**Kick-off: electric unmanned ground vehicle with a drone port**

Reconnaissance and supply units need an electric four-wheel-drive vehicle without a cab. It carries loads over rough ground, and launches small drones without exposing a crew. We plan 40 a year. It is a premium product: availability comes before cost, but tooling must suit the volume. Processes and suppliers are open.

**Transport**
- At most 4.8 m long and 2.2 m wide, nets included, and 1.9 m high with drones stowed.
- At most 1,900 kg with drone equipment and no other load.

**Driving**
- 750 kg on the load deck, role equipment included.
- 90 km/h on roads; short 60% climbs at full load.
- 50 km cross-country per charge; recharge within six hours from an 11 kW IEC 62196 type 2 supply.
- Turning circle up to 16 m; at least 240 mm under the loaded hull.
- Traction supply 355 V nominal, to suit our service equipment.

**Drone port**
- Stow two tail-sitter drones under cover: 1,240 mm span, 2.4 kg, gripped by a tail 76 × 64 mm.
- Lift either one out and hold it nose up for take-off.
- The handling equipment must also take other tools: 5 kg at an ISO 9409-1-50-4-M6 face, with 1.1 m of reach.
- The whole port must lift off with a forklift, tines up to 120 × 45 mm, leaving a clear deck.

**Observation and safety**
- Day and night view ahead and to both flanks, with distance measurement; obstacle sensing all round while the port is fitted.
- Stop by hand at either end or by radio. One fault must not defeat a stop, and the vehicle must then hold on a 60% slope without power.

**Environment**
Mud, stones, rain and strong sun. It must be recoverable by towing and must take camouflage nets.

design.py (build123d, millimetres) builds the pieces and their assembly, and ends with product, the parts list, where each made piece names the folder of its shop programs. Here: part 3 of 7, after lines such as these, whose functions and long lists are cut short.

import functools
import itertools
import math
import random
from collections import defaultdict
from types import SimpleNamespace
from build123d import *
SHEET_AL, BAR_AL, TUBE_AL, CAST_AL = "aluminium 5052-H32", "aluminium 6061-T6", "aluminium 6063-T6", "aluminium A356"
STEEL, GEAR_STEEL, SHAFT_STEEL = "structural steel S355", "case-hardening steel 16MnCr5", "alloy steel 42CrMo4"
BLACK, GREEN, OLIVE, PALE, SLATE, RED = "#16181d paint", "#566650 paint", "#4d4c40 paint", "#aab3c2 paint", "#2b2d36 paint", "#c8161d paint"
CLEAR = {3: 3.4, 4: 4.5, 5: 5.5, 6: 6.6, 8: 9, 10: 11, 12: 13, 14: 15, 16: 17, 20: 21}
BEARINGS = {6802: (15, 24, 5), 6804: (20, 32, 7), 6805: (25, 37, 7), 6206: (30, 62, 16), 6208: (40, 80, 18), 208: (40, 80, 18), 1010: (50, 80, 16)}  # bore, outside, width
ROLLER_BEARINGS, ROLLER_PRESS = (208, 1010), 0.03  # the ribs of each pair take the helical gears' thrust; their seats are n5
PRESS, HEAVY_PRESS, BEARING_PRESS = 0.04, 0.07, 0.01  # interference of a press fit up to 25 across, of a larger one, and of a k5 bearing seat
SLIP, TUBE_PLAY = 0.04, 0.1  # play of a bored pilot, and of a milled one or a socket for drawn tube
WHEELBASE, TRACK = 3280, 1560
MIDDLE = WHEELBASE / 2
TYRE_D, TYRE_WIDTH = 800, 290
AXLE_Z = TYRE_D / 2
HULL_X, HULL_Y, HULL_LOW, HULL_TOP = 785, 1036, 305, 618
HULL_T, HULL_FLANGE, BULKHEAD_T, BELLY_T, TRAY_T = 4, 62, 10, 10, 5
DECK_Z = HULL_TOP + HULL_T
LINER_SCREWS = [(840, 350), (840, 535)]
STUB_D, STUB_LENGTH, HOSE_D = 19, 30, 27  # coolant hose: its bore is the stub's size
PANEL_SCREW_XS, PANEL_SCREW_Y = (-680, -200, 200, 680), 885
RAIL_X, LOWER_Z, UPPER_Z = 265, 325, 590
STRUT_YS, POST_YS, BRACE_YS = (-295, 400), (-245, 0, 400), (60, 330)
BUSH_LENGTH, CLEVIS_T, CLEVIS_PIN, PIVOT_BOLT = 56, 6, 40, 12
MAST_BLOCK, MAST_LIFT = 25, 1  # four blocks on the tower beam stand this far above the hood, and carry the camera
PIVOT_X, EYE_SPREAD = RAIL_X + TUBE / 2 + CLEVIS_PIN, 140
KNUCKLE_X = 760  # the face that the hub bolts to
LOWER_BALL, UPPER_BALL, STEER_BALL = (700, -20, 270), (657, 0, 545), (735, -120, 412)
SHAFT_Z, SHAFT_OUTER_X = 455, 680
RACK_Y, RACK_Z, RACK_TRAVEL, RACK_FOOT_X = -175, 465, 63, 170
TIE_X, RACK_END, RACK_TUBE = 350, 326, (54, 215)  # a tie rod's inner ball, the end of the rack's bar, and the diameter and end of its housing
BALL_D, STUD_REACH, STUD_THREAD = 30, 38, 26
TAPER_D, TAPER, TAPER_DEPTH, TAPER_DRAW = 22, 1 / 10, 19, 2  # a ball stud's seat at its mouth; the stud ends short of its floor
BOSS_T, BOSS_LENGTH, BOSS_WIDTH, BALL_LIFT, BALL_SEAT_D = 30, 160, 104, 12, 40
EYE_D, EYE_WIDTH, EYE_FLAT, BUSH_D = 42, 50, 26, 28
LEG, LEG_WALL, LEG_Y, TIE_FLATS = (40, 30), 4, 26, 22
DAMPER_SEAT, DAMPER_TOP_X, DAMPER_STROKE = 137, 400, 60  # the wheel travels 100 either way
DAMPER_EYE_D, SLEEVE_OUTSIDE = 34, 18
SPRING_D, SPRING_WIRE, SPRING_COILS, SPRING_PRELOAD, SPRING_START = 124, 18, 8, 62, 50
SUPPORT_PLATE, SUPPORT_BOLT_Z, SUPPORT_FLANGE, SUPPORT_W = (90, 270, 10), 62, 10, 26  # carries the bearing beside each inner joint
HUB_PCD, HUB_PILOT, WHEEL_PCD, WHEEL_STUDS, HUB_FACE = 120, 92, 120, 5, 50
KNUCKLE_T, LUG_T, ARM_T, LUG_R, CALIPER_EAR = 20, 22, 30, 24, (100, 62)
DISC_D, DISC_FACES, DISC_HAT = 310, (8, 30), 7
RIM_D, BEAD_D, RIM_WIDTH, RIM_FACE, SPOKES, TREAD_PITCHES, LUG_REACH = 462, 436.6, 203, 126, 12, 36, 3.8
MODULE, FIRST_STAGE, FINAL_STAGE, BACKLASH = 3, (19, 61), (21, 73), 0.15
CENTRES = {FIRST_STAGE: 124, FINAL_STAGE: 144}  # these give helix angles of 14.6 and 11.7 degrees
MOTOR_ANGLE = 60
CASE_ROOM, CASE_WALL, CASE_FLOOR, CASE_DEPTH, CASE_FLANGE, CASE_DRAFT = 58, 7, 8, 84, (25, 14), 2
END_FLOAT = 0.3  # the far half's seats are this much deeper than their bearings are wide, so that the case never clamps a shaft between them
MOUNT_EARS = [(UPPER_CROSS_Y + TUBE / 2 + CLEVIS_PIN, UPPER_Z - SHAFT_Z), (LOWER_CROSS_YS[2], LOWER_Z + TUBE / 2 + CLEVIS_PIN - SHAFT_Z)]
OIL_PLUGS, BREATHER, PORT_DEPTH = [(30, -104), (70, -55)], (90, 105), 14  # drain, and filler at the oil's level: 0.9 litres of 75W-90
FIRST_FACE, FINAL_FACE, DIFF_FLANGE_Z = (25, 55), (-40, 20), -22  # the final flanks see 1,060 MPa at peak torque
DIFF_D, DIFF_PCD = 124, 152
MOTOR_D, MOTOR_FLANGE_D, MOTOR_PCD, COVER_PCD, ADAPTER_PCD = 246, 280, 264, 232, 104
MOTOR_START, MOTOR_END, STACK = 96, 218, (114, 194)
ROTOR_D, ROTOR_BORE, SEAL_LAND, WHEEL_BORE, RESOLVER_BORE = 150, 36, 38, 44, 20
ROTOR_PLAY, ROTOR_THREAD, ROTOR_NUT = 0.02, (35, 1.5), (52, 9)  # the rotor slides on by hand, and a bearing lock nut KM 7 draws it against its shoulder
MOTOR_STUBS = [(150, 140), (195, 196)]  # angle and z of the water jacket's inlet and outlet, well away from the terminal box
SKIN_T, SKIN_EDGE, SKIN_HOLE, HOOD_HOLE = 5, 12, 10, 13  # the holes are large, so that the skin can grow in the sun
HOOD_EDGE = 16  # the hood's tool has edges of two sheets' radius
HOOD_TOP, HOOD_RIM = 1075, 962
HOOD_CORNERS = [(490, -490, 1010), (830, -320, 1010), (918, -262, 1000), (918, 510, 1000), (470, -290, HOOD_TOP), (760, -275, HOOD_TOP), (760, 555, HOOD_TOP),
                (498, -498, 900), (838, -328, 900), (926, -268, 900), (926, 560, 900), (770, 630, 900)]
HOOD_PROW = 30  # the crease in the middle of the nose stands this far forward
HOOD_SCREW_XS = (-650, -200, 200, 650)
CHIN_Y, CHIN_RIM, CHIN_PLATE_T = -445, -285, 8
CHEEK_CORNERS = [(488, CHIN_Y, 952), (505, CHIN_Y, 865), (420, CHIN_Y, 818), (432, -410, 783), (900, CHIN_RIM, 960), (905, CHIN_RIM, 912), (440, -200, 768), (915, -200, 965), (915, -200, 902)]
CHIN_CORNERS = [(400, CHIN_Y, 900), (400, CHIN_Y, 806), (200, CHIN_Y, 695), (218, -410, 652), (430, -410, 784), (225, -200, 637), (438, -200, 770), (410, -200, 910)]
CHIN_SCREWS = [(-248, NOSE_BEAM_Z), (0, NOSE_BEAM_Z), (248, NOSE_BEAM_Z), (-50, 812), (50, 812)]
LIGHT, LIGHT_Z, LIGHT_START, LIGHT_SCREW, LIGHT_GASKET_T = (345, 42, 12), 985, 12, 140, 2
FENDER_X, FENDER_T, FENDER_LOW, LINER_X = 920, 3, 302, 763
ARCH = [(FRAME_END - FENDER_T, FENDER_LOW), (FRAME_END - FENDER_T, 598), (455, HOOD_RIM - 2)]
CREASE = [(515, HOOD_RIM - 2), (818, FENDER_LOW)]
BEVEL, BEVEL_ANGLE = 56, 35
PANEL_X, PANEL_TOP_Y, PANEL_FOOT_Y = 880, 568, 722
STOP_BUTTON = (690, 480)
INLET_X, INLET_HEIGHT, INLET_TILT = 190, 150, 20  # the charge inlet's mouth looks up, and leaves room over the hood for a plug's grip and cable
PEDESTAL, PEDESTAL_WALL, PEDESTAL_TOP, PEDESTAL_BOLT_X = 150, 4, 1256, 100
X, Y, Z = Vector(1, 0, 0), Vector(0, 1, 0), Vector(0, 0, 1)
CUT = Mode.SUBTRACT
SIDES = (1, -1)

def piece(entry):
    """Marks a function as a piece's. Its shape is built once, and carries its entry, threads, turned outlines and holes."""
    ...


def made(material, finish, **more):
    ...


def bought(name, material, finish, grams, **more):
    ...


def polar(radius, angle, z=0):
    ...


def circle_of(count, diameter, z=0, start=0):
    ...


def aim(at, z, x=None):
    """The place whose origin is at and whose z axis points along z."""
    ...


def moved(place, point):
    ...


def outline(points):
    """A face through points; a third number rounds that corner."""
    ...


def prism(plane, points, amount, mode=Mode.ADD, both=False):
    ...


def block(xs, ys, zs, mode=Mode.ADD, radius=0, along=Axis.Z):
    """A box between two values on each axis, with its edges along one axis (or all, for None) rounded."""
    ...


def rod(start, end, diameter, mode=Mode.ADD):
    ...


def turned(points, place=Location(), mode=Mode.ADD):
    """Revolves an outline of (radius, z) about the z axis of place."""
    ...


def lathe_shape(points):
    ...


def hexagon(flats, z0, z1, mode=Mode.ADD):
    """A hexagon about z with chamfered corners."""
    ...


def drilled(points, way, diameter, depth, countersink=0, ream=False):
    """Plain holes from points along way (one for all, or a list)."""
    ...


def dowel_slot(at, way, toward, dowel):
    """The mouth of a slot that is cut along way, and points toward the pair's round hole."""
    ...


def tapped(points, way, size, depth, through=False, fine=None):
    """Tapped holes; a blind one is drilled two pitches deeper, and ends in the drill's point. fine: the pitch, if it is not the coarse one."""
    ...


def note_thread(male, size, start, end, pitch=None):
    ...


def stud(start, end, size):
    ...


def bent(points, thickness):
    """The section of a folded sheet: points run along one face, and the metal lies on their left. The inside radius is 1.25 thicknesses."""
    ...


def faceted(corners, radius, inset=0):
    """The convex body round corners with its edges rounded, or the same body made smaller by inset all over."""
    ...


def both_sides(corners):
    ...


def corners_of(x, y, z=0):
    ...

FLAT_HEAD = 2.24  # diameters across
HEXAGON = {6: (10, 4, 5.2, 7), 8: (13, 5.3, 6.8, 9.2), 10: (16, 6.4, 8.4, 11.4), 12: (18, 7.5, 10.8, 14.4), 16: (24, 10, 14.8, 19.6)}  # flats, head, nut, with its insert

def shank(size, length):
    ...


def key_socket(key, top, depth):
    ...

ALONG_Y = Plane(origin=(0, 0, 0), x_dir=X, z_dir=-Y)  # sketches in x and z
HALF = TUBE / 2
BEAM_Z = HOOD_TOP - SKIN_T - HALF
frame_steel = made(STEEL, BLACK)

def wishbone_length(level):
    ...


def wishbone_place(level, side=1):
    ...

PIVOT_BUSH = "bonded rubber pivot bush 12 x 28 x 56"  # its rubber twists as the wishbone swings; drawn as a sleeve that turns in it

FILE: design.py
def proud_sleeve():
    r, bore = SLEEVE_OUTSIDE / 2, (PIVOT_BOLT + 0.3) / 2
    with BuildPart() as sleeve:  # it is longer than its eye is wide, so the clevis grips only the sleeve
        turned([(bore, -BUSH_LENGTH / 2), (r, -BUSH_LENGTH / 2, 0.8), (r, BUSH_LENGTH / 2, 0.8), (bore, BUSH_LENGTH / 2)])
    return sleeve.part


@piece(bought(PIVOT_BUSH, "steel", "zinc steel", 52))
def make_pivot_sleeve():
    return proud_sleeve()


BALL_JOINT, ROD_END, RACK_JOINT = "sealed ball joint 30, press-in, taper stud 22, 1 in 10, M16", "sealed tie rod end 30, taper stud 22, 1 in 10, M16", "sealed axial ball joint 30, M16"
SOCKET_LIP = 7  # how far a socket reaches past its ball's middle
SHANK_REACH, JAM_NUT = 50, 8  # the toe is set by screwing the tie rod along its end's shank, 4 either way


def ball_socket(back):
    turned([(0, -back), ((BALL_SEAT_D + HEAVY_PRESS) / 2, -back, 1), ((BALL_SEAT_D + HEAVY_PRESS) / 2, SOCKET_LIP), (0, SOCKET_LIP)])


def ball_room():
    Sphere(BALL_D / 2 + 0.05, mode=CUT)


def taper_radius(depth):
    return (TAPER_D - TAPER * depth) / 2


def taper_stud(lug):
    end = TAPER_DEPTH - TAPER_DRAW
    with BuildPart() as pin:
        Sphere(BALL_D / 2)
        turned([(0, 0), (8, 0), (8, 14), (taper_radius(-6), STUD_REACH - 6), (taper_radius(end), STUD_REACH + end), (0, STUD_REACH + end)])
        stud((0, 0, STUD_REACH + end), (0, 0, STUD_REACH + lug + 22), 16)
    return pin.part


@piece(bought(BALL_JOINT, "steel", "zinc steel", 230))
def make_ball_joint_housing():
    with BuildPart() as housing:
        ball_socket(BOSS_T / 2 + BALL_LIFT)
        turned([(0, BOSS_T / 2 - BALL_LIFT), (24, BOSS_T / 2 - BALL_LIFT), (24, SOCKET_LIP, 1), (0, SOCKET_LIP)])
        ball_room()
    return housing.part


@piece(bought(BALL_JOINT, "steel", "bright steel", 200))
def make_ball_joint_stud():
    return taper_stud(LUG_T)


@piece(bought(ROD_END, "steel", "zinc steel", 280))
def make_tie_rod_end():
    with BuildPart() as end:
        ball_socket(22)
        rod((0, 0, -4), (SHANK_REACH - JAM_NUT - 6, 0, -4), 21)
        stud((SHANK_REACH - JAM_NUT - 6, 0, -4), (SHANK_REACH + STUD_THREAD - 4, 0, -4), 16)
        ball_room()
    return end.part


@piece(dict(bought="ISO4035 M16", finish="zinc steel"))
def make_jam_nut():
    with BuildPart() as nut:
        hexagon(HEXAGON[16][0], 0, JAM_NUT)
        Hole(8)
    return nut.part


@piece(bought(ROD_END, "steel", "bright steel", 200))
def make_tie_rod_stud():
    return taper_stud(ARM_T)


@piece(bought(RACK_JOINT, "steel", "zinc steel", 240))
def make_rack_joint_socket():
    back = TIE_X - RACK_END
    with BuildPart() as socket:
        ball_socket(back)
        for side in SIDES:  # flats for a 36 spanner
            block((side * 18, side * 22), (-20, 20), (-back, -8), CUT)
        stud((0, 0, -back), (0, 0, -back - STUD_THREAD + 4), 16)
        ball_room()
    return socket.part


@piece(bought(RACK_JOINT, "steel", "bright steel", 200))
def make_rack_joint_stud():
    with BuildPart() as pin:
        Sphere(BALL_D / 2)
        turned([(0, 0), (8, 0), (8, 14), (10.5, STUD_REACH - 8), (0, STUD_REACH - 8)])
        hexagon(27, STUD_REACH - 8, STUD_REACH)
        stud((0, 0, STUD_REACH), (0, 0, STUD_REACH + STUD_THREAD - 4), 16)
    return pin.part


TIE_REACH = (Vector(STEER_BALL) - Vector(TIE_X, RACK_Y, RACK_Z)).length
TIE_ROD = round(math.sqrt(TIE_REACH ** 2 - 4 ** 2) - STUD_REACH - SHANK_REACH, 2)


@piece(made("steel C45", "blackened steel"))
def make_tie_rod():
    with BuildPart() as tie:
        with BuildSketch():
            RegularPolygon(TIE_FLATS / 2, 6, major_radius=False)
        extrude(amount=TIE_ROD)
        tapped([(0, 0, 0)], Z, 16, STUD_THREAD)
        tapped([(0, 0, TIE_ROD)], -Z, 16, STUD_THREAD + 2)
    return tie.part


DAMPER = f"coil-over damper, stroke {2 * DAMPER_STROKE}, with bump and rebound stops, a PTFE-lined bush and a sleeve 12 x 18 x 56 in each eye, and a spring collar with clamp screw on its threaded body"
DAMPER_LOW = moved(wishbone_place("Upper"), (wishbone_length("Upper") - DAMPER_SEAT, 0, BOSS_T / 2 + CLEVIS_PIN))
DAMPER_TOP = Vector(DAMPER_TOP_X, 0, BEAM_Z - HALF - CLEVIS_PIN)
DAMPER_LENGTH = (DAMPER_TOP - DAMPER_LOW).length

SPRING_FITTED, SEAT_R = round(DAMPER_LENGTH) - 2 * SPRING_START, SPRING_D / 2 - 2
SPRING_TOP, SPRING_PILOT, COLLAR_THREAD = SPRING_START + SPRING_FITTED, SPRING_D / 2 - SPRING_WIRE - 0.2, 68
BUMP_STOP = SPRING_START + 24
DAMPER_MOUTH = BUMP_STOP + DAMPER_STROKE


def damper_eye(z):
    """Its bush is drawn as part of it."""
    rod((0, -EYE_WIDTH / 2, z), (0, EYE_WIDTH / 2, z), DAMPER_EYE_D)
    drilled([(0, -EYE_WIDTH / 2, z)], Y, SLEEVE_OUTSIDE + 0.1, EYE_WIDTH)


@piece(bought(DAMPER, "hardened steel", "chrome", 52))
def make_damper_sleeve():
    return proud_sleeve()


@piece(bought(DAMPER, "steel", "blackened steel", 2200))
def make_damper_body():
    top, r, run = DAMPER_LENGTH, COLLAR_THREAD / 2, SPRING_TOP - SPRING_PRELOAD - 10
    with BuildPart() as body:
        turned([(8.05, DAMPER_MOUTH), (26, DAMPER_MOUTH, 2), (26, run), (r, run, 1), (r, SPRING_TOP + 10, 1), (22, SPRING_TOP + 12), (20, top - 32), (13, top - 10), (0, top - 10),
                (0, top - 44), (22, top - 44), (22, DAMPER_MOUTH + 20), (8.05, DAMPER_MOUTH + 20)])
        note_thread(True, COLLAR_THREAD, Z * run, Z * (SPRING_TOP + 10), 2)
        damper_eye(top)
    return body.part


@piece(bought(DAMPER, "steel", "chrome", 850))
def make_damper_rod():
    piston = DAMPER_MOUTH + 20 + DAMPER_STROKE
    with BuildPart() as plunger:
        turned([(0, 10), (13, 10), (14, 34), (24, SPRING_START - 10), (SEAT_R, SPRING_START - 6, 2), (SEAT_R, SPRING_START), (SPRING_PILOT, SPRING_START),
                (SPRING_PILOT, SPRING_START + 6, 1), (19, SPRING_START + 6), (15, BUMP_STOP), (8, BUMP_STOP),
                (8, piston), (21.95, piston), (21.95, piston + 16), (0, piston + 16)])
        damper_eye(0)
    return plunger.part


@piece(bought(DAMPER, "aluminium", "black anodised aluminium", 160))
def make_spring_collar():
    r = COLLAR_THREAD / 2
    with BuildPart() as collar:  # sets the ride height
        turned([(r, SPRING_TOP - 14), (SPRING_PILOT, SPRING_TOP - 14, 1), (SPRING_PILOT, SPRING_TOP), (SEAT_R, SPRING_TOP), (SEAT_R, SPRING_TOP + 6, 1), (r, SPRING_TOP + 8)])
        drilled(circle_of(4, 2 * SEAT_R, SPRING_TOP + 3.5, 45), circle_of(4, -2, 0, 45), 4, 8)  # for a hook spanner
        note_thread(False, COLLAR_THREAD, Z * (SPRING_TOP - 14), Z * (SPRING_TOP + 8), 2)
    return collar.part


@piece(made("spring steel", RED))
def make_coil_spring():
    with BuildPart() as spring:  # 54SiCr6, with closed and ground ends, shot-peened and preset; its wire sees 790 MPa at the bump stop
        with BuildSketch():
            Circle(SPRING_D / 2)
            Circle(SPRING_D / 2 - SPRING_WIRE, mode=CUT)
        extrude(amount=SPRING_FITTED)
    return spring.part


# ================================================================ Knuckle, hub, brake and wheel: z runs outward from the knuckle's face, and x to the rear


def on_knuckle(ball, side):
    return Vector(ball[1], side * (ball[2] - AXLE_Z), ball[0] - KNUCKLE_X)


def knuckle_lugs(side):
    """For each ball joint: where its stud's taper enters, the way into the lug, and the lug's thickness."""
    return [(on_knuckle(ball, side) + Y * (side * way * STUD_REACH), Y * (side * way), thick) for ball, way, thick in ((LOWER_BALL, 1, LUG_T), (UPPER_BALL, -1, LUG_T), (STEER_BALL, -1, ARM_T))]


def knuckle_body(side, stock=0):
    """The knuckle without its holes; stock lies on the face that the hub bolts to."""
    x, y = CALIPER_EAR
    low, high, arm = (seat for seat, *_ in knuckle_lugs(1))
    web = [(LUG_R, low.Y), (x + 17, -y - 17, 14), (x + 17, -y + 20, 8), (80, -25, 20), (80, 25, 20), (x + 17, y - 20, 8), (x + 17, y + 17, 14), (LUG_R, high.Y), (-LUG_R, high.Y),
           (-72, 52, 30), (-80, arm.Y, 12), (arm.X - LUG_R, arm.Y), (arm.X - LUG_R, arm.Y - ARM_T), (-85, arm.Y - ARM_T, 20), (low.X - LUG_R, low.Y)]
    body = Solid.extrude(Pos(0, 0, stock) * outline([(p[0], side * p[1], *p[2:]) for p in web]), (0, 0, -KNUCKLE_T - stock))
    for seat, way, thick in knuckle_lugs(side):
        shape = [(seat.X - LUG_R, -1), (seat.X - LUG_R, seat.Z - LUG_R, LUG_R - 1), (seat.X + LUG_R, seat.Z - LUG_R, LUG_R - 1), (seat.X + LUG_R, -1)]
        body += Solid.extrude(ALONG_Y.offset(-seat.Y) * outline(shape), way * thick)
    return body


@piece(made(SHAFT_STEEL, "blackened steel"))
def make_knuckle(side):
    with BuildPart() as knuckle:
        add(knuckle_body(side))
        Hole(HUB_PILOT / 2)
        drilled(circle_of(4, HUB_PCD, 0, 45), -Z, CLEAR[12], KNUCKLE_T)
        tapped([(CALIPER_EAR[0], s * CALIPER_EAR[1], 0) for s in SIDES], -Z, 12, KNUCKLE_T, through=True)
        for seat, way, thick in knuckle_lugs(side):
            drilled([seat], way, CLEAR[16], thick)
            turned([(0, 0), (taper_radius(0), 0), (taper_radius(TAPER_DEPTH), TAPER_DEPTH), (0, TAPER_DEPTH + 0.6 * taper_radius(TAPER_DEPTH))], aim(seat, way), CUT)
    return knuckle.part


HUB_UNIT = "wheel hub unit with sealed double-row bearing and speed sensor, five studs M14 x 1.5 on 120"
HUB_BACK = -12
SPLINE_TEETH = 12


def spline(z0, z1, grow=0, mode=Mode.ADD):
    points = [polar((16.5 if k % 4 < 2 else 14.5) + grow, 90 * (k - 0.5) / SPLINE_TEETH, z0) for k in range(4 * SPLINE_TEETH)]
    extrude(Face(Wire.make_polygon(points)), z1 - z0, dir=Z, mode=mode)


@piece(bought(HUB_UNIT, "bearing steel", "grey steel", 1500))
def make_hub_bearing():
    with BuildPart() as bearing:
        turned([(27.1, HUB_BACK), (HUB_PILOT / 2 - SLIP, HUB_BACK, 1), (HUB_PILOT / 2 - SLIP, 0), (49, 0), (49, 16), (44, 18), (44, 36), (27.1, 36)])
        for p in circle_of(4, HUB_PCD, 0, 45):
            extrude(belt_outline([((p.X * 0.75, p.Y * 0.75), 17), ((p.X, p.Y), 13)]), 16, dir=Z)
        tapped(circle_of(4, HUB_PCD, 0, 45), Z, 12, 16, through=True)
    return bearing.part


@piece(bought(HUB_UNIT, "bearing steel", "bright steel", 2400))
def make_wheel_hub():
    with BuildPart() as hub:
        turned([(0, HUB_BACK), (27, HUB_BACK), (27, 37), (76, 39), (76, HUB_FACE, 1), (36, HUB_FACE), (36, HUB_FACE + 20, 1), (30, HUB_FACE + 20), (30, HUB_FACE), (0, HUB_FACE)])
        spline(HUB_BACK, HUB_FACE, 0.04, CUT)
        for p in circle_of(WHEEL_STUDS, WHEEL_PCD, HUB_FACE):
            rod(p, p + Z * 44, 14)
            note_thread(True, 14, p + Z * 10, p + Z * 44, 1.5)
    return hub.part


@piece(bought("vented brake disc 310 x 22, five holes on 120", "cast iron", "grey steel", 7200))
def make_wheel_disc():
    (inner, outer), top = DISC_FACES, HUB_FACE + DISC_HAT
    with BuildPart() as disc:
        turned([(36.05, HUB_FACE), (80, HUB_FACE), (80, outer - 7), (DISC_D / 2, outer - 7), (DISC_D / 2, outer), (87, outer), (87, top, 2), (36.05, top)])
        turned([(96, inner), (DISC_D / 2, inner), (DISC_D / 2, inner + 7), (96, inner + 7)])
        with Locations((0, 0, (inner + outer) / 2)):
            with PolarLocations(125, 24):
                Box(54, 7, outer - inner - 12)
        drilled(circle_of(WHEEL_STUDS, WHEEL_PCD, top), -Z, CLEAR[14], DISC_HAT)
    return disc.part


CALIPER_PORTS = [Vector(178, 0, -45), Vector(164, 0, -90)]  # service piston, and release of the parking spring


@piece(bought("floating brake caliper for a disc 310 x 22, 1500 N m, with pads, service piston, and a spring-applied parking piston that 120 bar or its towing screw releases", "aluminium", "grey steel", 4600))
def make_caliper():
    x, y = CALIPER_EAR
    with BuildPart() as caliper:
        block((x + 19, 190), (-78, 78), (-KNUCKLE_T - 14, 52), radius=12)
        Cylinder(182, 200, mode=Mode.INTERSECT)
        rod((146, 0, -KNUCKLE_T - 14), (146, 0, -56), 52)
        turned([(0, -56), (30, -56, 2), (30, -84, 2), (6, -84), (6, -92, 1), (0, -92)], Pos(146, 0))  # the spring's chamber, and the towing screw
        for port, way in zip(CALIPER_PORTS, (X, -Z)):
            rod(port - way * 10, port, 12)
        for side in SIDES:
            block((x - 14, x + 30), (side * y - 14, side * y + 14), (-KNUCKLE_T - 14, -KNUCKLE_T), radius=12)
        rod((0, 0, DISC_FACES[0] - 0.3), (0, 0, DISC_FACES[1] + 0.3), DISC_D + 6, CUT)
        drilled([(x, side * y, -KNUCKLE_T) for side in SIDES], -Z, CLEAR[12], 14)
    return caliper.part


WHEEL = "off-road wheel 17 x 8, five holes on 120, with tubeless mud tyre 800 x 290"
WHEEL_MIDDLE = TRACK / 2 - KNUCKLE_X
RIM_PAD = HUB_FACE + DISC_HAT
NUT_SEAT = RIM_PAD + 14


@piece(bought(WHEEL, "aluminium A356", "#0e0f13 paint", 13000))
def make_rim():
    bead, lip, half = BEAD_D / 2, RIM_D / 2, RIM_WIDTH / 2
    face = WHEEL_MIDDLE + RIM_FACE
    barrel = [(lip, -half - 12, 2), (lip, -half), (bead, -half), (bead, 22 - half), (bead - 6, 28 - half), (bead - 6, 10), (198, 30), (198, half - 40), (bead, half - 24), (bead, half), (lip, half),
              (lip, RIM_FACE, 3), (197, RIM_FACE, 3), (191, RIM_FACE - 18), (191, 28), (bead - 12, 8), (bead - 12, -half - 6), (bead - 6, -half - 12)]
    with BuildPart() as rim:
        turned([(r, WHEEL_MIDDLE + z, *c) for r, z, *c in barrel])
        turned([(36.05, RIM_PAD), (86, RIM_PAD), (90, RIM_PAD + 24), (82, RIM_PAD + 42), (40, RIM_PAD + 46), (36, RIM_PAD + 62, 3), (0, RIM_PAD + 64), (0, RIM_PAD + 56), (31, RIM_PAD + 54), (36.05, RIM_PAD + 40)])
        spoke = Solid.make_loft([Wire.make_polygon([(r, -w, z0), (r, w, z0), (r, w - 3, z1), (r, 3 - w, z1)]) for r, w, z0, z1 in
                                 ((78, 13, RIM_PAD + 8, RIM_PAD + 42), (150, 12, face - 48, face - 24), (194, 15, face - 42, face - 14))], ruled=True)
        add([spoke.rotate(Axis.Z, 360 * k / SPOKES) for k in range(SPOKES)])
        drilled(circle_of(2 * SPOKES, 428, face), -Z, 17, 4)  # the ring of bolt heads
        add([Solid.make_cylinder(5, 4, Plane(origin=p)) for p in circle_of(2 * SPOKES, 428, face - 4)])
        drilled(circle_of(WHEEL_STUDS, WHEEL_PCD, RIM_PAD), Z, CLEAR[14], 20)
        drilled(circle_of(WHEEL_STUDS, WHEEL_PCD, NUT_SEAT), Z, 33, 50)
    return rim.part


def tread_block(corners):
    """A lug on the crown: corners are (degrees round the tyre, distance from its middle plane)."""
    half, top = TYRE_WIDTH / 2, TYRE_D / 2 * math.cos(math.radians(LUG_REACH))
    crown = [(top, 36), (395, half - 44), (384, half - 10), (360, half), (341, half), (341, half - 17), (359, half - 31), (371, 82), (377, 35)]
    section = Solid.extrude(Plane.XZ.offset(-50) * outline(crown + [(r, -w) for r, w in crown[::-1]]), Y * -100)
    lug = Solid.extrude(Plane.YZ.offset(330) * outline([(TYRE_D / 2 * math.sin(math.radians(a)), w) for a, w in corners]), X * 80)
    return (lug & section).solids()[0].rotate(Axis.Z, -LUG_REACH)


@piece(bought(WHEEL, "rubber NR", "#1d1e22 rubber", 23000))
def make_tyre():
    bead, half, wide, pitch = BEAD_D / 2, RIM_WIDTH / 2, TYRE_WIDTH / 2, 360 / TREAD_PITCHES
    wall = [(RIM_D / 2 + 1, half), (250, wide - 21), (280, wide - 7), (305, wide - 6), (345, wide - 12), (366, wide - 27), (378, 84), (384, 36)]
    lining = [(371, 34), (365, 80), (354, wide - 35), (338, wide - 22), (303, wide - 16), (256, wide - 31), (236, half - 12), (bead, half - 16), (bead, half)]
    outer, inner = wall + [(r, -w) for r, w in wall[::-1]], [(r, -w) for r, w in lining[::-1]] + lining
    middle = [(-3.4, 4), (-1.6, 26), (-3.6, 48), (1.8, 54), (LUG_REACH, 30), (2.2, 6)]
    long_bar = [(-4.6, 62), (-2.2, 92), (-3.2, 150), (3.4, 150), (4.4, 92), (1.6, 64)]
    short_bar = [(-4.2, 64), (-2.4, 92), (-2.8, 128), (3, 128), (4, 92), (1.6, 66)]
    flip = lambda corners: [(-a, -w) for a, w in corners]
    blocks = [(tread_block(shape), start, step) for shape, start, step in ((middle, 0, 1), (flip(middle), 0.5, 1), (long_bar, 0.4, 2), (short_bar, 1.4, 2), (flip(long_bar), 0.1, 2), (flip(short_bar), 1.1, 2))]
    with BuildPart() as tyre:
        add(lathe_shape(outer + inner).rotate(Axis.Z, 3))
        add([lug.rotate(Axis.Z, pitch * (k + start)) for lug, start, step in blocks for k in range(0, TREAD_PITCHES, step)])
        for side in SIDES:  # two rings of small blocks on each sidewall
            with Locations((0, 0, side * (wide - 9))):
                with PolarLocations(311, 2 * TREAD_PITCHES, pitch * 0.15 - LUG_REACH):
                    Box(14, 20, 14)
                with PolarLocations(330, 2 * TREAD_PITCHES, pitch * 0.4 - LUG_REACH):
                    Box(14, 20, 12)
    return tyre.part


@piece(bought("wheel nut M14 x 1.5, closed", "steel", "blackened steel", 45))
def make_wheel_nut():
    with BuildPart() as nut:
        turned([(0, 0), (12, 0), (12, 4), (0, 4)])
        hexagon(21, 4, 30)
        rod((0, 0, 0), (0, 0, 26), 14, CUT)
        note_thread(False, 14, (0, 0, 0), (0, 0, 26), 1.5)
    return nut.part


# The half shaft. Each joint has its middle at the origin, and opens toward +z; balls and tracks are left out
HALF_SHAFT = "half shaft with two booted constant-velocity joints, a plunging spline and a rubber-cushioned support bearing, 3000 N m"
SHAFT_INNER, SHAFT_OUTER = Vector(PIVOT_X, 0, SHAFT_Z), Vector(SHAFT_OUTER_X, 0, AXLE_Z)
SHAFT_LENGTH = (SHAFT_OUTER - SHAFT_INNER).length
BELL_R, CAGE_R, RACE_R, BAR_D, STEM_D = 46, 36, 29, 30, 35
STEM_END, STEM_SPLINE, SUPPORT_X = 14, 42, RAIL_X - HALF


def joint_bell():
    Sphere(BELL_R)
    Sphere(CAGE_R + 0.1, mode=CUT)
    turned([(0, 0), (60 * math.tan(math.radians(64)), 60), (0, 60)], mode=CUT)


@piece(bought(HALF_SHAFT, "steel", "blackened steel", 3400))
def make_inner_joint_bell():
    end, clip = STEM_END - PIVOT_X, SUPPORT_X - PIVOT_X
    with BuildPart() as bell:
        joint_bell()
        turned([(0, -40), (22, -40), (22, clip + SUPPORT_W, 1), (STEM_D / 2, clip + SUPPORT_W), (STEM_D / 2, end + STEM_SPLINE, 1), (0, end + STEM_SPLINE)])
        rod(Z * (clip - 2), Z * clip, STEM_D + 5)  # the circlip that holds the stem in its bearing
        spline(end, end + STEM_SPLINE)
    return bell.part


@piece(bought(HALF_SHAFT, "steel with rubber", "zinc steel", 950))
def make_support_bearing():
    ears = [(0, side * SUPPORT_BOLT_Z) for side in SIDES]
    with BuildPart() as bearing:  # its rubber gives as the drive unit rocks on its mounts
        extrude(belt_outline([(ears[1], 14), ((0, 0), 42), (ears[0], 14), ((0, 0), 42)]), SUPPORT_FLANGE, dir=Z)
        turned([(0, 0), (41, 0), (41, SUPPORT_W, 3), (0, SUPPORT_W)])
        Hole(STEM_D / 2 + 0.05)
        drilled([(*ear, 0) for ear in ears], Z, CLEAR[10], SUPPORT_FLANGE)
    return bearing.part


@piece(bought(HALF_SHAFT, "steel", "grey steel", 1850))
def make_outer_joint_bell():
    back, face = SHAFT_OUTER_X - KNUCKLE_X - HUB_BACK, SHAFT_OUTER_X - KNUCKLE_X - HUB_FACE
    with BuildPart() as bell:
        joint_bell()
        turned([(0, -40), (26, -37), (26, back), (0, back)])
        spline(face + 2, back)
        stud((0, 0, face + 2), (0, 0, face - 22), 24)
    return bell.part


@piece(bought(HALF_SHAFT, "steel", "bright steel", 180))
def make_joint_cage():
    with BuildPart() as cage:
        Sphere(CAGE_R)
        Sphere(RACE_R + 0.1, mode=CUT)
        Box(80, 80, 18, mode=Mode.INTERSECT)
    return cage.part


@piece(bought(HALF_SHAFT, "steel", "black paint", 1900))
def make_inner_shaft_bar():
    with BuildPart() as bar:
        Sphere(RACE_R)
        turned([(0, 0), (BAR_D / 2, 0), (BAR_D / 2, 112), (21, 124), (21, 236, 2), (BAR_D / 2 + 0.05, 236), (BAR_D / 2 + 0.05, 134), (0, 134)])
    return bar.part


@piece(bought(HALF_SHAFT, "steel", "black paint", 1800))
def make_outer_shaft_bar():
    with BuildPart() as bar:
        Sphere(RACE_R)
        rod((0, 0, 0), (0, 0, SHAFT_LENGTH - 152), BAR_D)
    return bar.part


@piece(bought(HALF_SHAFT, "rubber CR", "black rubber", 60))
def make_joint_boot():
    seat = [(round((BELL_R + 0.4) * math.sin(math.radians(a)), 2), round((BELL_R + 0.4) * math.cos(math.radians(a)), 2)) for a in (100, 90, 80, 70, 60)]
    inside = seat + [(43, 32), (33, 41), (38, 49), (27, 58), (32, 66), (21, 75), (25, 82), (BAR_D / 2, 92), (BAR_D / 2, 102)]
    with BuildPart() as boot:
        turned(inside + [(r + 2, z) for r, z in inside[::-1]])
    return boot.part


@piece(bought("axle nut M24, self-locking, flanged", "steel", "zinc steel", 110))
def make_axle_nut():
    with BuildPart() as nut:
        turned([(0, 0), (22, 0), (22, 3), (0, 3)])
        hexagon(32, 3, 19)
        tapped([(0, 0, 0)], Z, 24, 19, through=True)
    return nut.part


# ================================================================ Drive unit


def belt_outline(circles, grow=0):
    """The face that a belt would make round circles (middle, radius), which run counter-clockwise."""
    rounds = [(Vector(*middle), radius + grow) for middle, radius in circles]
    touches = []
    for (a, ra), (b, rb) in zip(rounds, rounds[1:] + rounds[:1]):
        touches.append(math.degrees(math.atan2((b - a).Y, (b - a).X) - math.acos((ra - rb) / (b - a).length)))
    edges = []
    for k, (middle, radius) in enumerate(rounds):
        start, (other, other_radius) = touches[k - 1], rounds[(k + 1) % len(rounds)]
        wrap = (touches[k] - start) % 360
        edges.append(Edge.make_three_point_arc(*(middle + polar(radius, start + wrap * f) for f in (0, 0.5, 1))))
        edges.append(Edge.make_line(middle + polar(radius, touches[k]), other + polar(other_radius, touches[k])))
    return Face(Wire(edges))


def helical(stage, wheel):
    """A stage's pinion (0) or wheel (1): its teeth, pitch radius and helix angle. Both gears of the countershaft are right-handed, so that their thrusts oppose."""
    hand = 1 if (stage, wheel) in ((FIRST_STAGE, 1), (FINAL_STAGE, 0)) else -1
    return stage[wheel], CENTRES[stage] * stage[wheel] / sum(stage), hand * math.degrees(math.acos(MODULE * sum(stage) / 2 / CENTRES[stage]))


MOTOR_PINION, FIRST_WHEEL, FINAL_PINION, FINAL_WHEEL = (helical(stage, wheel) for stage in (FIRST_STAGE, FINAL_STAGE) for wheel in (0, 1))


def tooth_gap(gear):
    """The section of one gap between involute teeth of 20 degrees, beside a tooth on the x axis."""
    teeth, pitch, helix = gear
    angle = math.atan(math.tan(math.radians(20)) / math.cos(math.radians(helix)))
    base, root, rim = pitch * math.cos(angle), pitch - 1.25 * MODULE, pitch + 1.2 * MODULE
    involute = lambda r: math.tan(math.acos(base / r)) - math.acos(base / r)
    half = lambda r: math.degrees(math.pi / 2 / teeth - BACKLASH / 2 / pitch + involute(pitch) - involute(max(r, base)))
    start = root + MODULE * (0.15 + 5 / teeth)  # the root's fillet ends here
    radii, foot = [start + (rim - start) * f for f in (0, 0.15, 0.3, 0.5, 0.75, 1)], half(start) + math.degrees((start - root) / 2 / root)
    near, far = [polar(r, half(r)) for r in radii], [polar(r, 360 / teeth - half(r)) for r in radii]
    floor = Wire.make_polygon([near[0], polar(root, foot), polar(root, 360 / teeth - foot), far[0]], close=False)
    return Face(Wire([*floor.edges(), Edge.make_spline(far), Edge.make_line(far[-1], near[-1]), Edge.make_spline(near[::-1])]))


def cut_teeth(gear, z0, z1):
    teeth, pitch, helix = gear
    twist, length = math.degrees(math.tan(math.radians(helix)) / pitch), z1 - z0 + 1
    section = Pos(0, 0, z0 - 0.5) * Rot(0, 0, twist * (z0 - 0.5)) * tooth_gap(gear)
    gap = Solid.extrude_linear_with_rotation(section, (0, 0, z0 - 0.5), Z * length, twist * length)
    add([gap.rotate(Axis.Z, 360 * k / teeth) for k in range(teeth)], mode=CUT)


def tip_radius(gear):
    return round(gear[1] + MODULE, 2)


COUNTER_AXIS = Vector(CENTRES[FINAL_STAGE], 0)
MOTOR_AXIS = COUNTER_AXIS + polar(CENTRES[FIRST_STAGE], MOTOR_ANGLE)
CASE_LOBES = [((0, 0), 120), ((COUNTER_AXIS.X, 0), 103), ((MOTOR_AXIS.X, MOTOR_AXIS.Y), 58)]
CASE_BOSSES = [(Vector(), 104), (COUNTER_AXIS, 104), (MOTOR_AXIS, 120)]


def on_flange(lobe, angle):
    middle, radius = CASE_LOBES[lobe]
    return Vector(*middle) + polar(radius + 16, angle)


CASE_BOLTS = [on_flange(0, a) for a in (101, 165, 220, 275)] + [on_flange(1, 295), on_flange(2, -8), on_flange(2, 75), (on_flange(0, 101) + on_flange(2, 101)) / 2]
CASE_DOWELS = [on_flange(0, 192), on_flange(2, 35)]  # both are pressed into the far half; the motor's half has a hole for the one beside its pinion, and a slot for the other
CASE_SLOT = dowel_slot(CASE_DOWELS[0], Z, CASE_DOWELS[1] - CASE_DOWELS[0], 8)
CASE_JACKS = [on_flange(0, 248), on_flange(2, 55)]  # two of its own screws part the halves here
ADAPTER_SCREWS = [MOTOR_AXIS + p for p in circle_of(4, ADAPTER_PCD, 0, 45)]


def drafted_slab(up, face, z0, z1):
    """It runs from z0 to z1 along up, and has the face's size at z0 or, if that lies before it, at 0."""
    slab = Solid.extrude(Pos(up * z0) * face, up * (z1 - z0))
    return slab.draft([f for f in slab.faces() if abs(f.normal_at().Z) < 0.1], Plane(origin=up * max(z0, 0), z_dir=up), CASE_DRAFT)


def case_room(side, stock=0):
    return drafted_slab(Z * side, belt_outline(CASE_LOBES), -stock, CASE_ROOM)


def case_body(side, stock=0):
    """Half of the gear case from outside, with its joint face at z = 0; side 1 is the motor's."""
    drafted, flange = functools.partial(drafted_slab, Z * side), CASE_FLANGE[1]
    body = drafted(belt_outline(CASE_LOBES, CASE_WALL), 1, CASE_ROOM + CASE_FLOOR) + drafted(belt_outline(CASE_LOBES, CASE_FLANGE[0]), -stock, flange)
    for ear, lobe in zip(MOUNT_EARS, CASE_LOBES):
        body += drafted(belt_outline([(ear, 24), (lobe[0], 62)]), -stock, EYE_WIDTH / 2)
    for middle, diameter in CASE_BOSSES:
        body += drafted(Pos(middle) * Face(Wire.make_circle(diameter / 2)), CASE_ROOM, CASE_DEPTH + stock)
    for port in (*OIL_PLUGS, BREATHER) if side < 0 else ():
        body += drafted(Pos(*port) * Face(Wire.make_circle(14)), CASE_ROOM + 2, CASE_ROOM + PORT_DEPTH)
    return body


def ring_seat(number):
    """The radius of the seat for a bearing's outer ring: N7 in the arm, and in the drive unit H7, which it slides into."""
    return (BEARINGS[number][1] + (-0.01 if number > 6800 else 0.02)) / 2


def case_seats(side):
    """The steps of each shaft's bore: (middle, [(diameter, depth)])."""
    seat = lambda number: (2 * ring_seat(number), CASE_ROOM + BEARINGS[number][2] + END_FLOAT * (side < 0))
    return [(Vector(), [seat(1010), (68, CASE_ROOM + 18), (47, CASE_DEPTH)]), (COUNTER_AXIS, [seat(208), (68, CASE_ROOM + 20)]),
            (MOTOR_AXIS, [seat(6208), (68, CASE_DEPTH)] if side > 0 else [seat(6206), (52, CASE_ROOM + 18)])]


def gear_case(side):
    up, flange = Z * side, CASE_FLANGE[1]
    with BuildPart() as case:
        add(case_body(side))
        add(case_room(side, 1), mode=CUT)
        for middle, steps in case_seats(side):
            for k, (diameter, depth) in enumerate(steps):
                turned([(0, CASE_ROOM), (diameter / 2 + 0.5 * (k == 0), CASE_ROOM), (diameter / 2, CASE_ROOM + 0.5), (diameter / 2, depth), (0, depth)], aim(middle, up), CUT)
        drilled([Vector(*ear) for ear in MOUNT_EARS], up, BUSH_D, EYE_WIDTH / 2)
        if side > 0:
            drilled(CASE_DOWELS[1:], up, 8, flange)
            extrude(CASE_SLOT, flange, dir=up, mode=CUT)
            tapped(CASE_BOLTS, up, 8, flange, through=True)
            tapped([p + Z * CASE_DEPTH for p in ADAPTER_SCREWS], -Z, 8, 14)
        else:
            drilled(CASE_DOWELS, up, 8, flange)
            drilled(CASE_BOLTS, up, CLEAR[8], flange)
            tapped(CASE_JACKS, up, 8, flange, through=True)
            tapped([(*port, -CASE_ROOM - PORT_DEPTH) for port in (*OIL_PLUGS, BREATHER)], Z, 14, PORT_DEPTH, through=True, fine=1.5)
    return case.part


@piece(made(CAST_AL, BLACK))
def make_motor_side_case():
    return gear_case(1)


@piece(made(CAST_AL, BLACK))
def make_far_side_case():
    return gear_case(-1)


@piece(bought("taper screw plug DIN906 M14x1.5, steel, hexagon socket 7", "mild steel S235", "blackened steel", 9.4))
def make_oil_plug():
    with BuildPart() as plug:
        turned([*shank(14, 10), (7, 0), (0, 0)])
        key_socket(7, 0, 5)
        note_thread(True, 14, (0, 0, 0), (0, 0, -10), 1.5)
    return plug.part


@piece(bought("gearbox breather with waterproof membrane, taper thread M14 x 1.5", "brass", "brass", 25))
def make_breather():
    with BuildPart() as breather:
        turned([*shank(14, 10), (7, 0), (7, 6), (8, 6), (8, 14, 1.5), (0, 14)])
        hexagon(17, 0, 6)
        note_thread(True, 14, (0, 0, 0), (0, 0, -10), 1.5)
    return breather.part


@piece(lambda d, length: dict(bought=f"ISO2338 {d}x{length}", finish="bright steel"))
def make_dowel(d, length):
    with BuildPart() as dowel:
        turned([(0, 0), (d / 2, 0, d / 10), (d / 2, length, d / 10), (0, length)])
    return dowel.part


@piece(lambda w, h, length: dict(bought=f"key DIN 6885 A {w} x {h} x {length}", material="steel C45", finish="bright steel"))
def make_parallel_key(w, h, length):
    """It lies along z, and stands from x = 0 outward."""
    with BuildPart() as key:
        with BuildSketch(Plane.YZ):
            SlotOverall(length, w, rotation=90)
        extrude(amount=h)
    return key.part


KEY_DEPTH = 5
WHEEL_KEY, ROTOR_KEY = (12, 8, 32), (10, 8, 63)
WHEEL_HUB = (FINAL_FACE[1] + 2, CASE_ROOM)
PINION_FACE, COUNTER_FACE = (FIRST_FACE[0] - 2, FIRST_FACE[1] + 1), (FINAL_FACE[0] - 2, WHEEL_HUB[0])
COVER_BEARING_Z, COVER_T = 204, 10


def key_seat(key, shaft_d, z):
    ends = [((0, z + side * (key[2] - key[0]) / 2), key[0] / 2) for side in SIDES]
    extrude(Plane.YZ.offset(shaft_d / 2 - KEY_DEPTH) * belt_outline(ends), 2 * KEY_DEPTH, dir=X, mode=CUT)


def keyway_top(key, bore):
    return bore / 2 - KEY_DEPTH + key[1] + 0.3


def keyway(key, bore, z0, z1):
    block((0, keyway_top(key, bore)), (-key[0] / 2, key[0] / 2), (z0, z1), CUT)


def journal(number):
    return (BEARINGS[number][0] + (ROLLER_PRESS if number in ROLLER_BEARINGS else BEARING_PRESS)) / 2


SHAFT_END, THREAD_RELIEF = MOTOR_END + COVER_T + 4, (STACK[1] - 3, STACK[1] + 0.15)


@piece(made(GEAR_STEEL, "ground steel"))
def make_motor_shaft():
    small, large, tip, seat = journal(6206), journal(6208), tip_radius(MOTOR_PINION), (ROTOR_BORE - ROTOR_PLAY) / 2
    (low, high), (thread, pitch), (near, far) = PINION_FACE, ROTOR_THREAD, THREAD_RELIEF
    with BuildPart() as shaft:
        turned([(0, -CASE_ROOM - 16), (small, -CASE_ROOM - 16, 1), (small, -CASE_ROOM), (18, -CASE_ROOM, 0.5), (18, low), (tip - 7.5, low), (tip, low + 2), (tip, high), (23, high), (23, CASE_ROOM), (large, CASE_ROOM),
                (large, CASE_ROOM + 19, 0.5), (SEAL_LAND / 2, CASE_ROOM + 19), (SEAL_LAND / 2, STACK[0], 0.2), (seat, STACK[0]), (seat, near), (thread / 2 - 1.1, near), (thread / 2 - 1.1, far), (thread / 2, far),
                (thread / 2, COVER_BEARING_Z, 0.5), (small, COVER_BEARING_Z), (small, COVER_BEARING_Z + 16, 1),
                ((RESOLVER_BORE + PRESS) / 2, COVER_BEARING_Z + 16), ((RESOLVER_BORE + PRESS) / 2, SHAFT_END, 0.5), (0, SHAFT_END)])
        note_thread(True, thread, Z * far, Z * COVER_BEARING_Z, pitch)
        cut_teeth(MOTOR_PINION, low, high)
        key_seat(ROTOR_KEY, ROTOR_BORE, sum(STACK) / 2)
        tapped([Z * SHAFT_END], -Z, 8, 16)  # a draw bolt here pulls the end bearing and the resolver on, so that the other bearings feel nothing
    return shaft.part


@piece(bought("bearing lock nut KMK 7 with locking screw, M35 x 1.5", "steel", "bright steel", 55))
def make_rotor_nut():
    (thread, pitch), (outside, width) = ROTOR_THREAD, ROTOR_NUT
    with BuildPart() as nut:
        turned([(thread / 2, 0), (outside / 2 - 4, 0), (outside / 2, 2.3), (outside / 2, width, 0.5), (thread / 2, width)])
        with PolarLocations(outside / 2, 4):  # for a hook spanner
            Box(4, 5, 2 * width, mode=CUT)
        note_thread(False, thread, (0, 0, 0), (0, 0, width), pitch)
    return nut.part


@piece(made(GEAR_STEEL, "ground steel"))
def make_countershaft():
    bearing, tip, seat, (low, high) = journal(208), tip_radius(FINAL_PINION), (WHEEL_BORE + HEAVY_PRESS) / 2, COUNTER_FACE
    with BuildPart() as shaft:
        turned([(0, -CASE_ROOM - 18), (bearing, -CASE_ROOM - 18, 1), (bearing, -CASE_ROOM), (23, -CASE_ROOM, 0.5), (23, low), (tip, low), (tip, high), (seat, high), (seat, CASE_ROOM - 0.5, 0.5),
                (bearing, CASE_ROOM - 0.5), (bearing, CASE_ROOM + 18, 1), (0, CASE_ROOM + 18)])
        cut_teeth(FINAL_PINION, low, high)
        key_seat(WHEEL_KEY, WHEEL_BORE, sum(WHEEL_HUB) / 2)
    return shaft.part


@piece(made(GEAR_STEEL, "ground steel"))
def make_first_stage_wheel():
    tip, (low, high) = tip_radius(FIRST_WHEEL), FIRST_FACE
    with BuildPart() as wheel:
        turned([(WHEEL_BORE / 2, WHEEL_HUB[0], 0.8), (32, WHEEL_HUB[0]), (32, low), (tip, low), (tip, high), (29, high), (29, WHEEL_HUB[1]), (WHEEL_BORE / 2, WHEEL_HUB[1], 0.8)])
        cut_teeth(FIRST_WHEEL, low, high)
        keyway(WHEEL_KEY, WHEEL_BORE, *WHEEL_HUB)
        drilled(circle_of(6, 114, high, 30), -Z, 25, high - low)
    return wheel.part


@piece(made(GEAR_STEEL, "ground steel"))
def make_final_gear():
    tip, (low, high), web = tip_radius(FINAL_WHEEL), FINAL_FACE, DIFF_FLANGE_Z
    with BuildPart() as gear:
        turned([(DIFF_D / 2, web, 1), (94, web), (94, low, 1), (tip, low), (tip, high), (94, high, 1), (94, web + 20), (DIFF_D / 2, web + 20, 0.5)])
        cut_teeth(FINAL_WHEEL, low, high)
        tapped(circle_of(8, DIFF_PCD, web), Z, 10, 20, through=True)
    return gear.part


@piece(bought("automatic locking differential, 3000 N m, flange for eight M10 on 152", "ductile iron and steel", "grey steel", 8200))
def make_differential():
    hub, body, flange = journal(1010), DIFF_D / 2 - SLIP / 2, DIFF_FLANGE_Z
    with BuildPart() as differential:  # it lets the outer wheel overrun in a bend; here both half shafts turn with it as one
        turned([(0, -CASE_ROOM - 16), (hub, -CASE_ROOM - 16, 1), (hub, -CASE_ROOM), (29, -CASE_ROOM), (29, 2 - CASE_ROOM), (body, 2 - CASE_ROOM, 10), (body, flange - 12), (88, flange - 12, 1), (88, flange),
                (body, flange), (body, FINAL_FACE[1], 8), (36, FINAL_FACE[1]), (29, FINAL_FACE[1] + 14), (29, CASE_ROOM), (hub, CASE_ROOM), (hub, CASE_ROOM + 16, 1), (0, CASE_ROOM + 16)])
        for side in SIDES:
            rod(Z * side * (STEM_END + STEM_SPLINE), Z * side * 90, STEM_D + 0.1, CUT)
            spline(*sorted((side * STEM_END, side * (STEM_END + STEM_SPLINE))), 0.04, CUT)
        drilled(circle_of(8, DIFF_PCD, flange), -Z, CLEAR[10], 12)
    return differential.part


@piece(made(BAR_AL, "black anodised aluminium"))
def make_motor_adapter():
    with BuildPart() as adapter:
        turned([(24, CASE_DEPTH - 5), (34 - SLIP / 2, CASE_DEPTH - 5, 0.5), (34 - SLIP / 2, CASE_DEPTH), (MOTOR_FLANGE_D / 2, CASE_DEPTH, 1), (MOTOR_FLANGE_D / 2, MOTOR_START, 0.5),
                (110 - SLIP / 2, MOTOR_START), (110 - SLIP / 2, MOTOR_START + 2, 0.5), (31, MOTOR_START + 2, 0.5), (31, MOTOR_START - 5), (24, MOTOR_START - 5)])
        drilled(circle_of(4, ADAPTER_PCD, MOTOR_START + 2, 45), -Z, CLEAR[8], MOTOR_START + 2 - CASE_DEPTH, countersink=FLAT_HEAD * 8)
        tapped(circle_of(6, MOTOR_PCD, MOTOR_START), -Z, 8, MOTOR_START - CASE_DEPTH, through=True)
    return adapter.part


STAY_T, STAY_ANGLES = 4, (300, 0)
STAY_EYE = Vector(*MOUNT_EARS[1], MOTOR_START + 10 + STAY_T / 2)


@piece(frame_steel)
def make_motor_stay():
    x, y, _ = STAY_EYE - MOTOR_AXIS + Y * EYE_FLAT
    with BuildPart() as stay:  # the drive unit's third mount, which carries the motor's overhang
        prism(Plane.XY, [(x - 42, y + 36), (x - EYE_WIDTH / 2, y), (x + EYE_WIDTH / 2, y), (148, -10, 40), (148, 14, 8), (100, 14)], STAY_T)
        Hole(MOTOR_D / 2 + 0.4)
        drilled([polar(MOTOR_PCD / 2, angle) for angle in STAY_ANGLES], Z, CLEAR[8], STAY_T)
    return stay.part


TRACTION = "permanent-magnet traction motor cartridge 400 V, 250 N m peak, 120 N m rated, 7400 rpm, in a water jacket with stubs 19, with thermistors"


@piece(bought(TRACTION, "laminated steel in aluminium", BLACK, 15500))
def make_traction_stator():
    r = MOTOR_D / 2
    with BuildPart() as stator:
        turned([(110, MOTOR_START), (MOTOR_FLANGE_D / 2, MOTOR_START), (MOTOR_FLANGE_D / 2, MOTOR_START + 10, 1), (r, MOTOR_START + 10), (r, MOTOR_END), (110, MOTOR_END),
                (110, STACK[1]), (ROTOR_D / 2 + 0.8, STACK[1]), (ROTOR_D / 2 + 0.8, STACK[0]), (110, STACK[0])])
        for angle, z in MOTOR_STUBS:
            rod(polar(r - 2, angle, z), polar(r + STUB_LENGTH, angle, z), STUB_D)
        block((-40, 40), (r - 14, r + 22), (145, 170), radius=4)  # terminal box
        drilled(circle_of(6, MOTOR_PCD, MOTOR_START), Z, CLEAR[8], 10)
        tapped(circle_of(6, COVER_PCD, MOTOR_END), -Z, 6, 14)
    return stator.part


@piece(bought(TRACTION, "copper", "copper", 3000))
def make_traction_windings():
    with BuildPart() as windings:
        for z, out in zip(STACK, (-14, 17)):
            turned([(80, z), (104, z), (104, z + out, 5), (80, z + out, 5)])
    return windings.part

@piece(bought(TRACTION, "laminated steel with magnets", "steel", 8600))
def make_traction_rotor():
    with BuildPart() as rotor:
        turned([(ROTOR_BORE / 2, STACK[0], 0.2), (ROTOR_D / 2, STACK[0], 1), (ROTOR_D / 2, STACK[1], 1), (ROTOR_BORE / 2, STACK[1], 0.5)])
        keyway(ROTOR_KEY, ROTOR_BORE, *STACK)
        drilled(circle_of(8, 86, STACK[0], 22.5), Z, 18, STACK[1] - STACK[0])
    return rotor.part


RESOLVER_Z = MOTOR_END + COVER_T


@piece(made(BAR_AL, "black anodised aluminium"))
def make_motor_cover():
    with BuildPart() as cover:
        turned([(ring_seat(6206), COVER_BEARING_Z, 0.5), (42, COVER_BEARING_Z, 1), (42, MOTOR_END - 3), (110 - SLIP / 2, MOTOR_END - 3, 0.5), (110 - SLIP / 2, MOTOR_END), (MOTOR_D / 2, MOTOR_END),
                (MOTOR_D / 2, RESOLVER_Z, 1), (26, RESOLVER_Z, 0.5), (26, COVER_BEARING_Z + 16.5), (ring_seat(6206), COVER_BEARING_Z + 16.5)])  # the ring has 0.5 to give as the shaft warms
        drilled(circle_of(6, COVER_PCD, RESOLVER_Z), -Z, CLEAR[6], COVER_T)
        tapped(circle_of(3, 76, RESOLVER_Z), -Z, 4, 9)
    return cover.part


RESOLVER = "resolver, four pole pairs, bore 20, with its sealed cap"


@piece(bought(RESOLVER, "steel and plastic", "black plastic", 130))
def make_resolver_stator():
    with BuildPart() as stator:
        turned([(16.5, RESOLVER_Z - 6), (25.95, RESOLVER_Z - 6), (25.95, RESOLVER_Z), (44, RESOLVER_Z), (44, RESOLVER_Z + 3), (31, RESOLVER_Z + 3), (31, RESOLVER_Z + 8, 1), (0, RESOLVER_Z + 8), (0, RESOLVER_Z + 5.5), (16.5, RESOLVER_Z + 5.5)])
        drilled(circle_of(3, 76, RESOLVER_Z), Z, CLEAR[4], 3)
    return stator.part


@piece(bought(RESOLVER, "laminated steel", "steel", 30))
def make_resolver_rotor():
    with BuildPart() as rotor:
        turned([(RESOLVER_BORE / 2, RESOLVER_Z - 6), (16, RESOLVER_Z - 6), (16, RESOLVER_Z + 2), (RESOLVER_BORE / 2, RESOLVER_Z + 2)])
    return rotor.part


# ================================================================ Bodywork


def hood_form(inset):
    brow, ridge, low = (Vector(HOOD_CORNERS[k]) for k in (0, 4, 7))
    prow = Vector(0, brow.Y - HOOD_PROW, brow.Z - HOOD_PROW * (ridge.Z - brow.Z) / (ridge.Y - brow.Y))
    band = (low - brow).cross(prow - brow)
    foot = Vector(0, prow.Y + band.Z / band.Y * (prow.Z - low.Z), low.Z)
    return faceted([*both_sides(HOOD_CORNERS), prow, foot], HOOD_EDGE, inset)


def chin_form(inset):
    return faceted(both_sides(CHEEK_CORNERS), SKIN_EDGE, inset) + faceted(both_sides(CHIN_CORNERS), SKIN_EDGE, inset)


def light_place(side):
    """The middle of a light bar's back, on the slanted band of the hood; z points out of it."""
    inner, outer, low = (Vector(side * x, y, z) for x, y, z in (HOOD_CORNERS[0], HOOD_CORNERS[1], HOOD_CORNERS[7]))
    along = (outer - inner).normalized()
    out = (low - inner).cross(along).normalized() * side
    down = along.cross(out) * side
    return aim(inner + along * (LIGHT_START + LIGHT[0] / 2) + down * ((LIGHT_Z - inner.Z) / down.Z), out, along)


HOOD_SCREWS = [Vector(x, y, HOOD_TOP) for x in HOOD_SCREW_XS for y in POST_YS if y]
PEDESTAL_BOLTS = corners_of(PEDESTAL_BOLT_X, HALF + MAST_BLOCK / 2)
CAMERA_LEAD = Vector(0, 48, HOOD_TOP)
LIGHT_HOLES = [Vector(side * LIGHT_SCREW, 0) for side in SIDES]


@piece(made("ASA", GREEN))
def make_hood():
    with BuildPart() as hood:
        add(hood_form(0))
        add(hood_form(SKIN_T), mode=CUT)
        split(bisect_by=Plane.XY.offset(HOOD_RIM))
        drilled(HOOD_SCREWS, -Z, HOOD_HOLE, SKIN_T)
        drilled([p + Z * HOOD_TOP for p in PEDESTAL_BOLTS], -Z, 38, SKIN_T)  # the mast blocks stand free in these
        drilled([CAMERA_LEAD], -Z, 20, SKIN_T)
        drilled([(*STOP_BUTTON, HOOD_TOP)], -Z, 22.5, SKIN_T)
        for place in map(light_place, SIDES):
            inward = place.position - moved(place, Z)
            drilled([moved(place, p + Z) for p in LIGHT_HOLES], inward, CLEAR[5], SKIN_T + 2)
            drilled([moved(place, Z)], inward, 10, SKIN_T + 2)
    return hood.part


@piece(made("ASA", GREEN))
def make_chin():
    with BuildPart() as chin:
        add(chin_form(0))
        add(chin_form(SKIN_T), mode=CUT)
        split(bisect_by=ALONG_Y.offset(-CHIN_RIM))
        drilled([(x, CHIN_Y, z) for x, z in CHIN_SCREWS], Y, SKIN_HOLE, SKIN_T)
    return chin.part


@piece(bought("panel screw M4 x 7 with a shoulder 7 x 5 and a head of 16, hexagon socket 3", "steel", "zinc steel", 5))
def make_panel_screw():
    with BuildPart() as screw:  # its shoulder is tightened on the steel, so that the plastic is not crushed
        turned([(0, -SKIN_T), (3.5, -SKIN_T), (3.5, 0), (8, 0), (8, 0.6), (6.5, 1.8), (3.5, 2.8), (0, 2.8)])
        stud(Z * -SKIN_T, Z * (-SKIN_T - 7), 4)
        key_socket(3, 2.8, 2.5)
    return screw.part


@piece(made("rubber EPDM", "black rubber"))
def make_light_gasket():
    with BuildPart() as gasket:
        with BuildSketch():
            RectangleRounded(*LIGHT[:2], 6)
            Circle(5, mode=CUT)
            with Locations(*LIGHT_HOLES):
                Circle(CLEAR[5] / 2, mode=CUT)
        extrude(amount=LIGHT_GASKET_T)
    return gasket.part


def light_bar():
    w, h, t = LIGHT
    with BuildPart() as bar:
        block((-w / 2, w / 2), (-h / 2, h / 2), (0, t), radius=6)
        chamfer(bar.edges().group_by(Axis.Z)[-1], 2)
        for k in range(-5, 6):  # the joints between its twelve lenses
            block((k * w / 12 - 0.5, k * w / 12 + 0.5), (4 - h / 2, h / 2 - 4), (t - 0.6, t), CUT)
        tapped(LIGHT_HOLES, Z, 5, 9)
    return bar.part


@piece(bought("sealed LED light bar, white, 24 V 24 W", "aluminium and polycarbonate", "#fbfcf4 plastic", 380))
def make_head_light():
    return light_bar()


@piece(bought("sealed LED light bar, red, 24 V 12 W", "aluminium and polycarbonate", "#a3141a plastic", 380))
def make_tail_light():
    return light_bar()


@piece(bought("charge inlet IEC 62196 type 2, 11 kW, with lock, in a sealed post with a sprung lid", "plastic and aluminium", "black plastic", 1900))
def make_charge_inlet():
    mouth, out, up = Vector(INLET_X, -58, INLET_HEIGHT), Vector(0, *tuple(polar(1, 180 - INLET_TILT))[:2]), Vector(0, *tuple(polar(1, 90 - INLET_TILT))[:2])
    chin, brow = mouth - up * 48, mouth + up * 48
    with BuildPart() as inlet:  # bolts to the rear hood where the front one has the camera, and stands toward the vehicle's right
        block((-122, INLET_X + 50), (-60, 75), (0, PEDESTAL_PLATE), radius=12)
        block((-30, 30), (-20, 72), (PEDESTAL_PLATE, 30), radius=8)  # the lead's duct
        block((0, INLET_X), (-18, 18), (PEDESTAL_PLATE, 30))
        prism(Plane.YZ.offset(INLET_X), [(70, 2), (70, INLET_HEIGHT, 12), (brow.Y, brow.Z, 8), (chin.Y, chin.Z, 8), (chin.Y, 2)], 46, both=True)
        rod(mouth, mouth + out * 12, 72)
        rod(CAMERA_LEAD - Z * HOOD_TOP, CAMERA_LEAD - Z * (HOOD_TOP - 20), 30, CUT)
        drilled(PEDESTAL_BOLTS, Z, CLEAR[10], PEDESTAL_PLATE)
    return inlet.part


@piece(made(SHEET_AL, GREEN))
def make_fender_leg(side):
    top, foot = (Vector(side * FENDER_X, *p) for p in CREASE)
    down = (foot - top).normalized()
    back = Vector(0, -down.Z, down.Y)
    across = Plane(origin=top + down * 26, x_dir=back, z_dir=down * -side)  # its y points inward
    edge = polar(BEVEL, BEVEL_ANGLE)
    with BuildPart() as leg:
        prism(Plane.YZ.offset(side * FENDER_X), [*ARCH[::-1], *[(y - 4, z) for y, z in CREASE[::-1]]], -side * FENDER_T)
        prism(across, bent([(-8, 0), (0, 0), (edge.X, edge.Y)], FENDER_T), -side * ((foot - top).length - 30))
    return leg.part


@piece(made(SHEET_AL, GREEN))
def make_arch_liner():
    half = (FENDER_X - FENDER_T - LINER_X) / 2
    with BuildPart() as liner:
        prism(Plane.YZ, bent([(ARCH[2][0] + 1.2, ARCH[2][1] - 3), *ARCH[1::-1]], FENDER_T), half, both=True)
        drilled([(0, ARCH[0][0], z) for _, z in LINER_SCREWS], Y, CLEAR[6], FENDER_T)
    return liner.part


PANEL_SLOPE = (PANEL_FOOT_Y - PANEL_TOP_Y) / (HOOD_RIM - 4 - DECK_Z)
PANEL_SCREWS = [Vector(x, MIDDLE - PANEL_SCREW_Y, DECK_Z + FENDER_T) for x in PANEL_SCREW_XS]


@piece(made(SHEET_AL, BLACK))
def make_back_panel():
    top, foot, tail = (PANEL_TOP_Y, HOOD_RIM - 4), (PANEL_FOOT_Y, DECK_Z), (PANEL_FOOT_Y + PANEL_SLOPE * 250, DECK_Z - 250)
    inner = HULL_X + HULL_T + 6
    with BuildPart() as panel:
        prism(Plane.YZ, bent([top, foot, (PANEL_FOOT_Y + 50, DECK_Z)], FENDER_T), inner - 8, both=True)  # with the flange that lies on the deck
        for side in SIDES:
            short = (PANEL_FOOT_Y - PANEL_SLOPE * 14, DECK_Z + 14)
            prism(Plane.YZ.offset(side * (inner - 8)), bent([top, short], FENDER_T), side * 8)
            prism(Plane.YZ.offset(side * inner), bent([top, tail], FENDER_T), side * (PANEL_X - inner))  # the tails beside the hull
        drilled(PANEL_SCREWS, -Z, CLEAR[6], FENDER_T)
    return panel.part
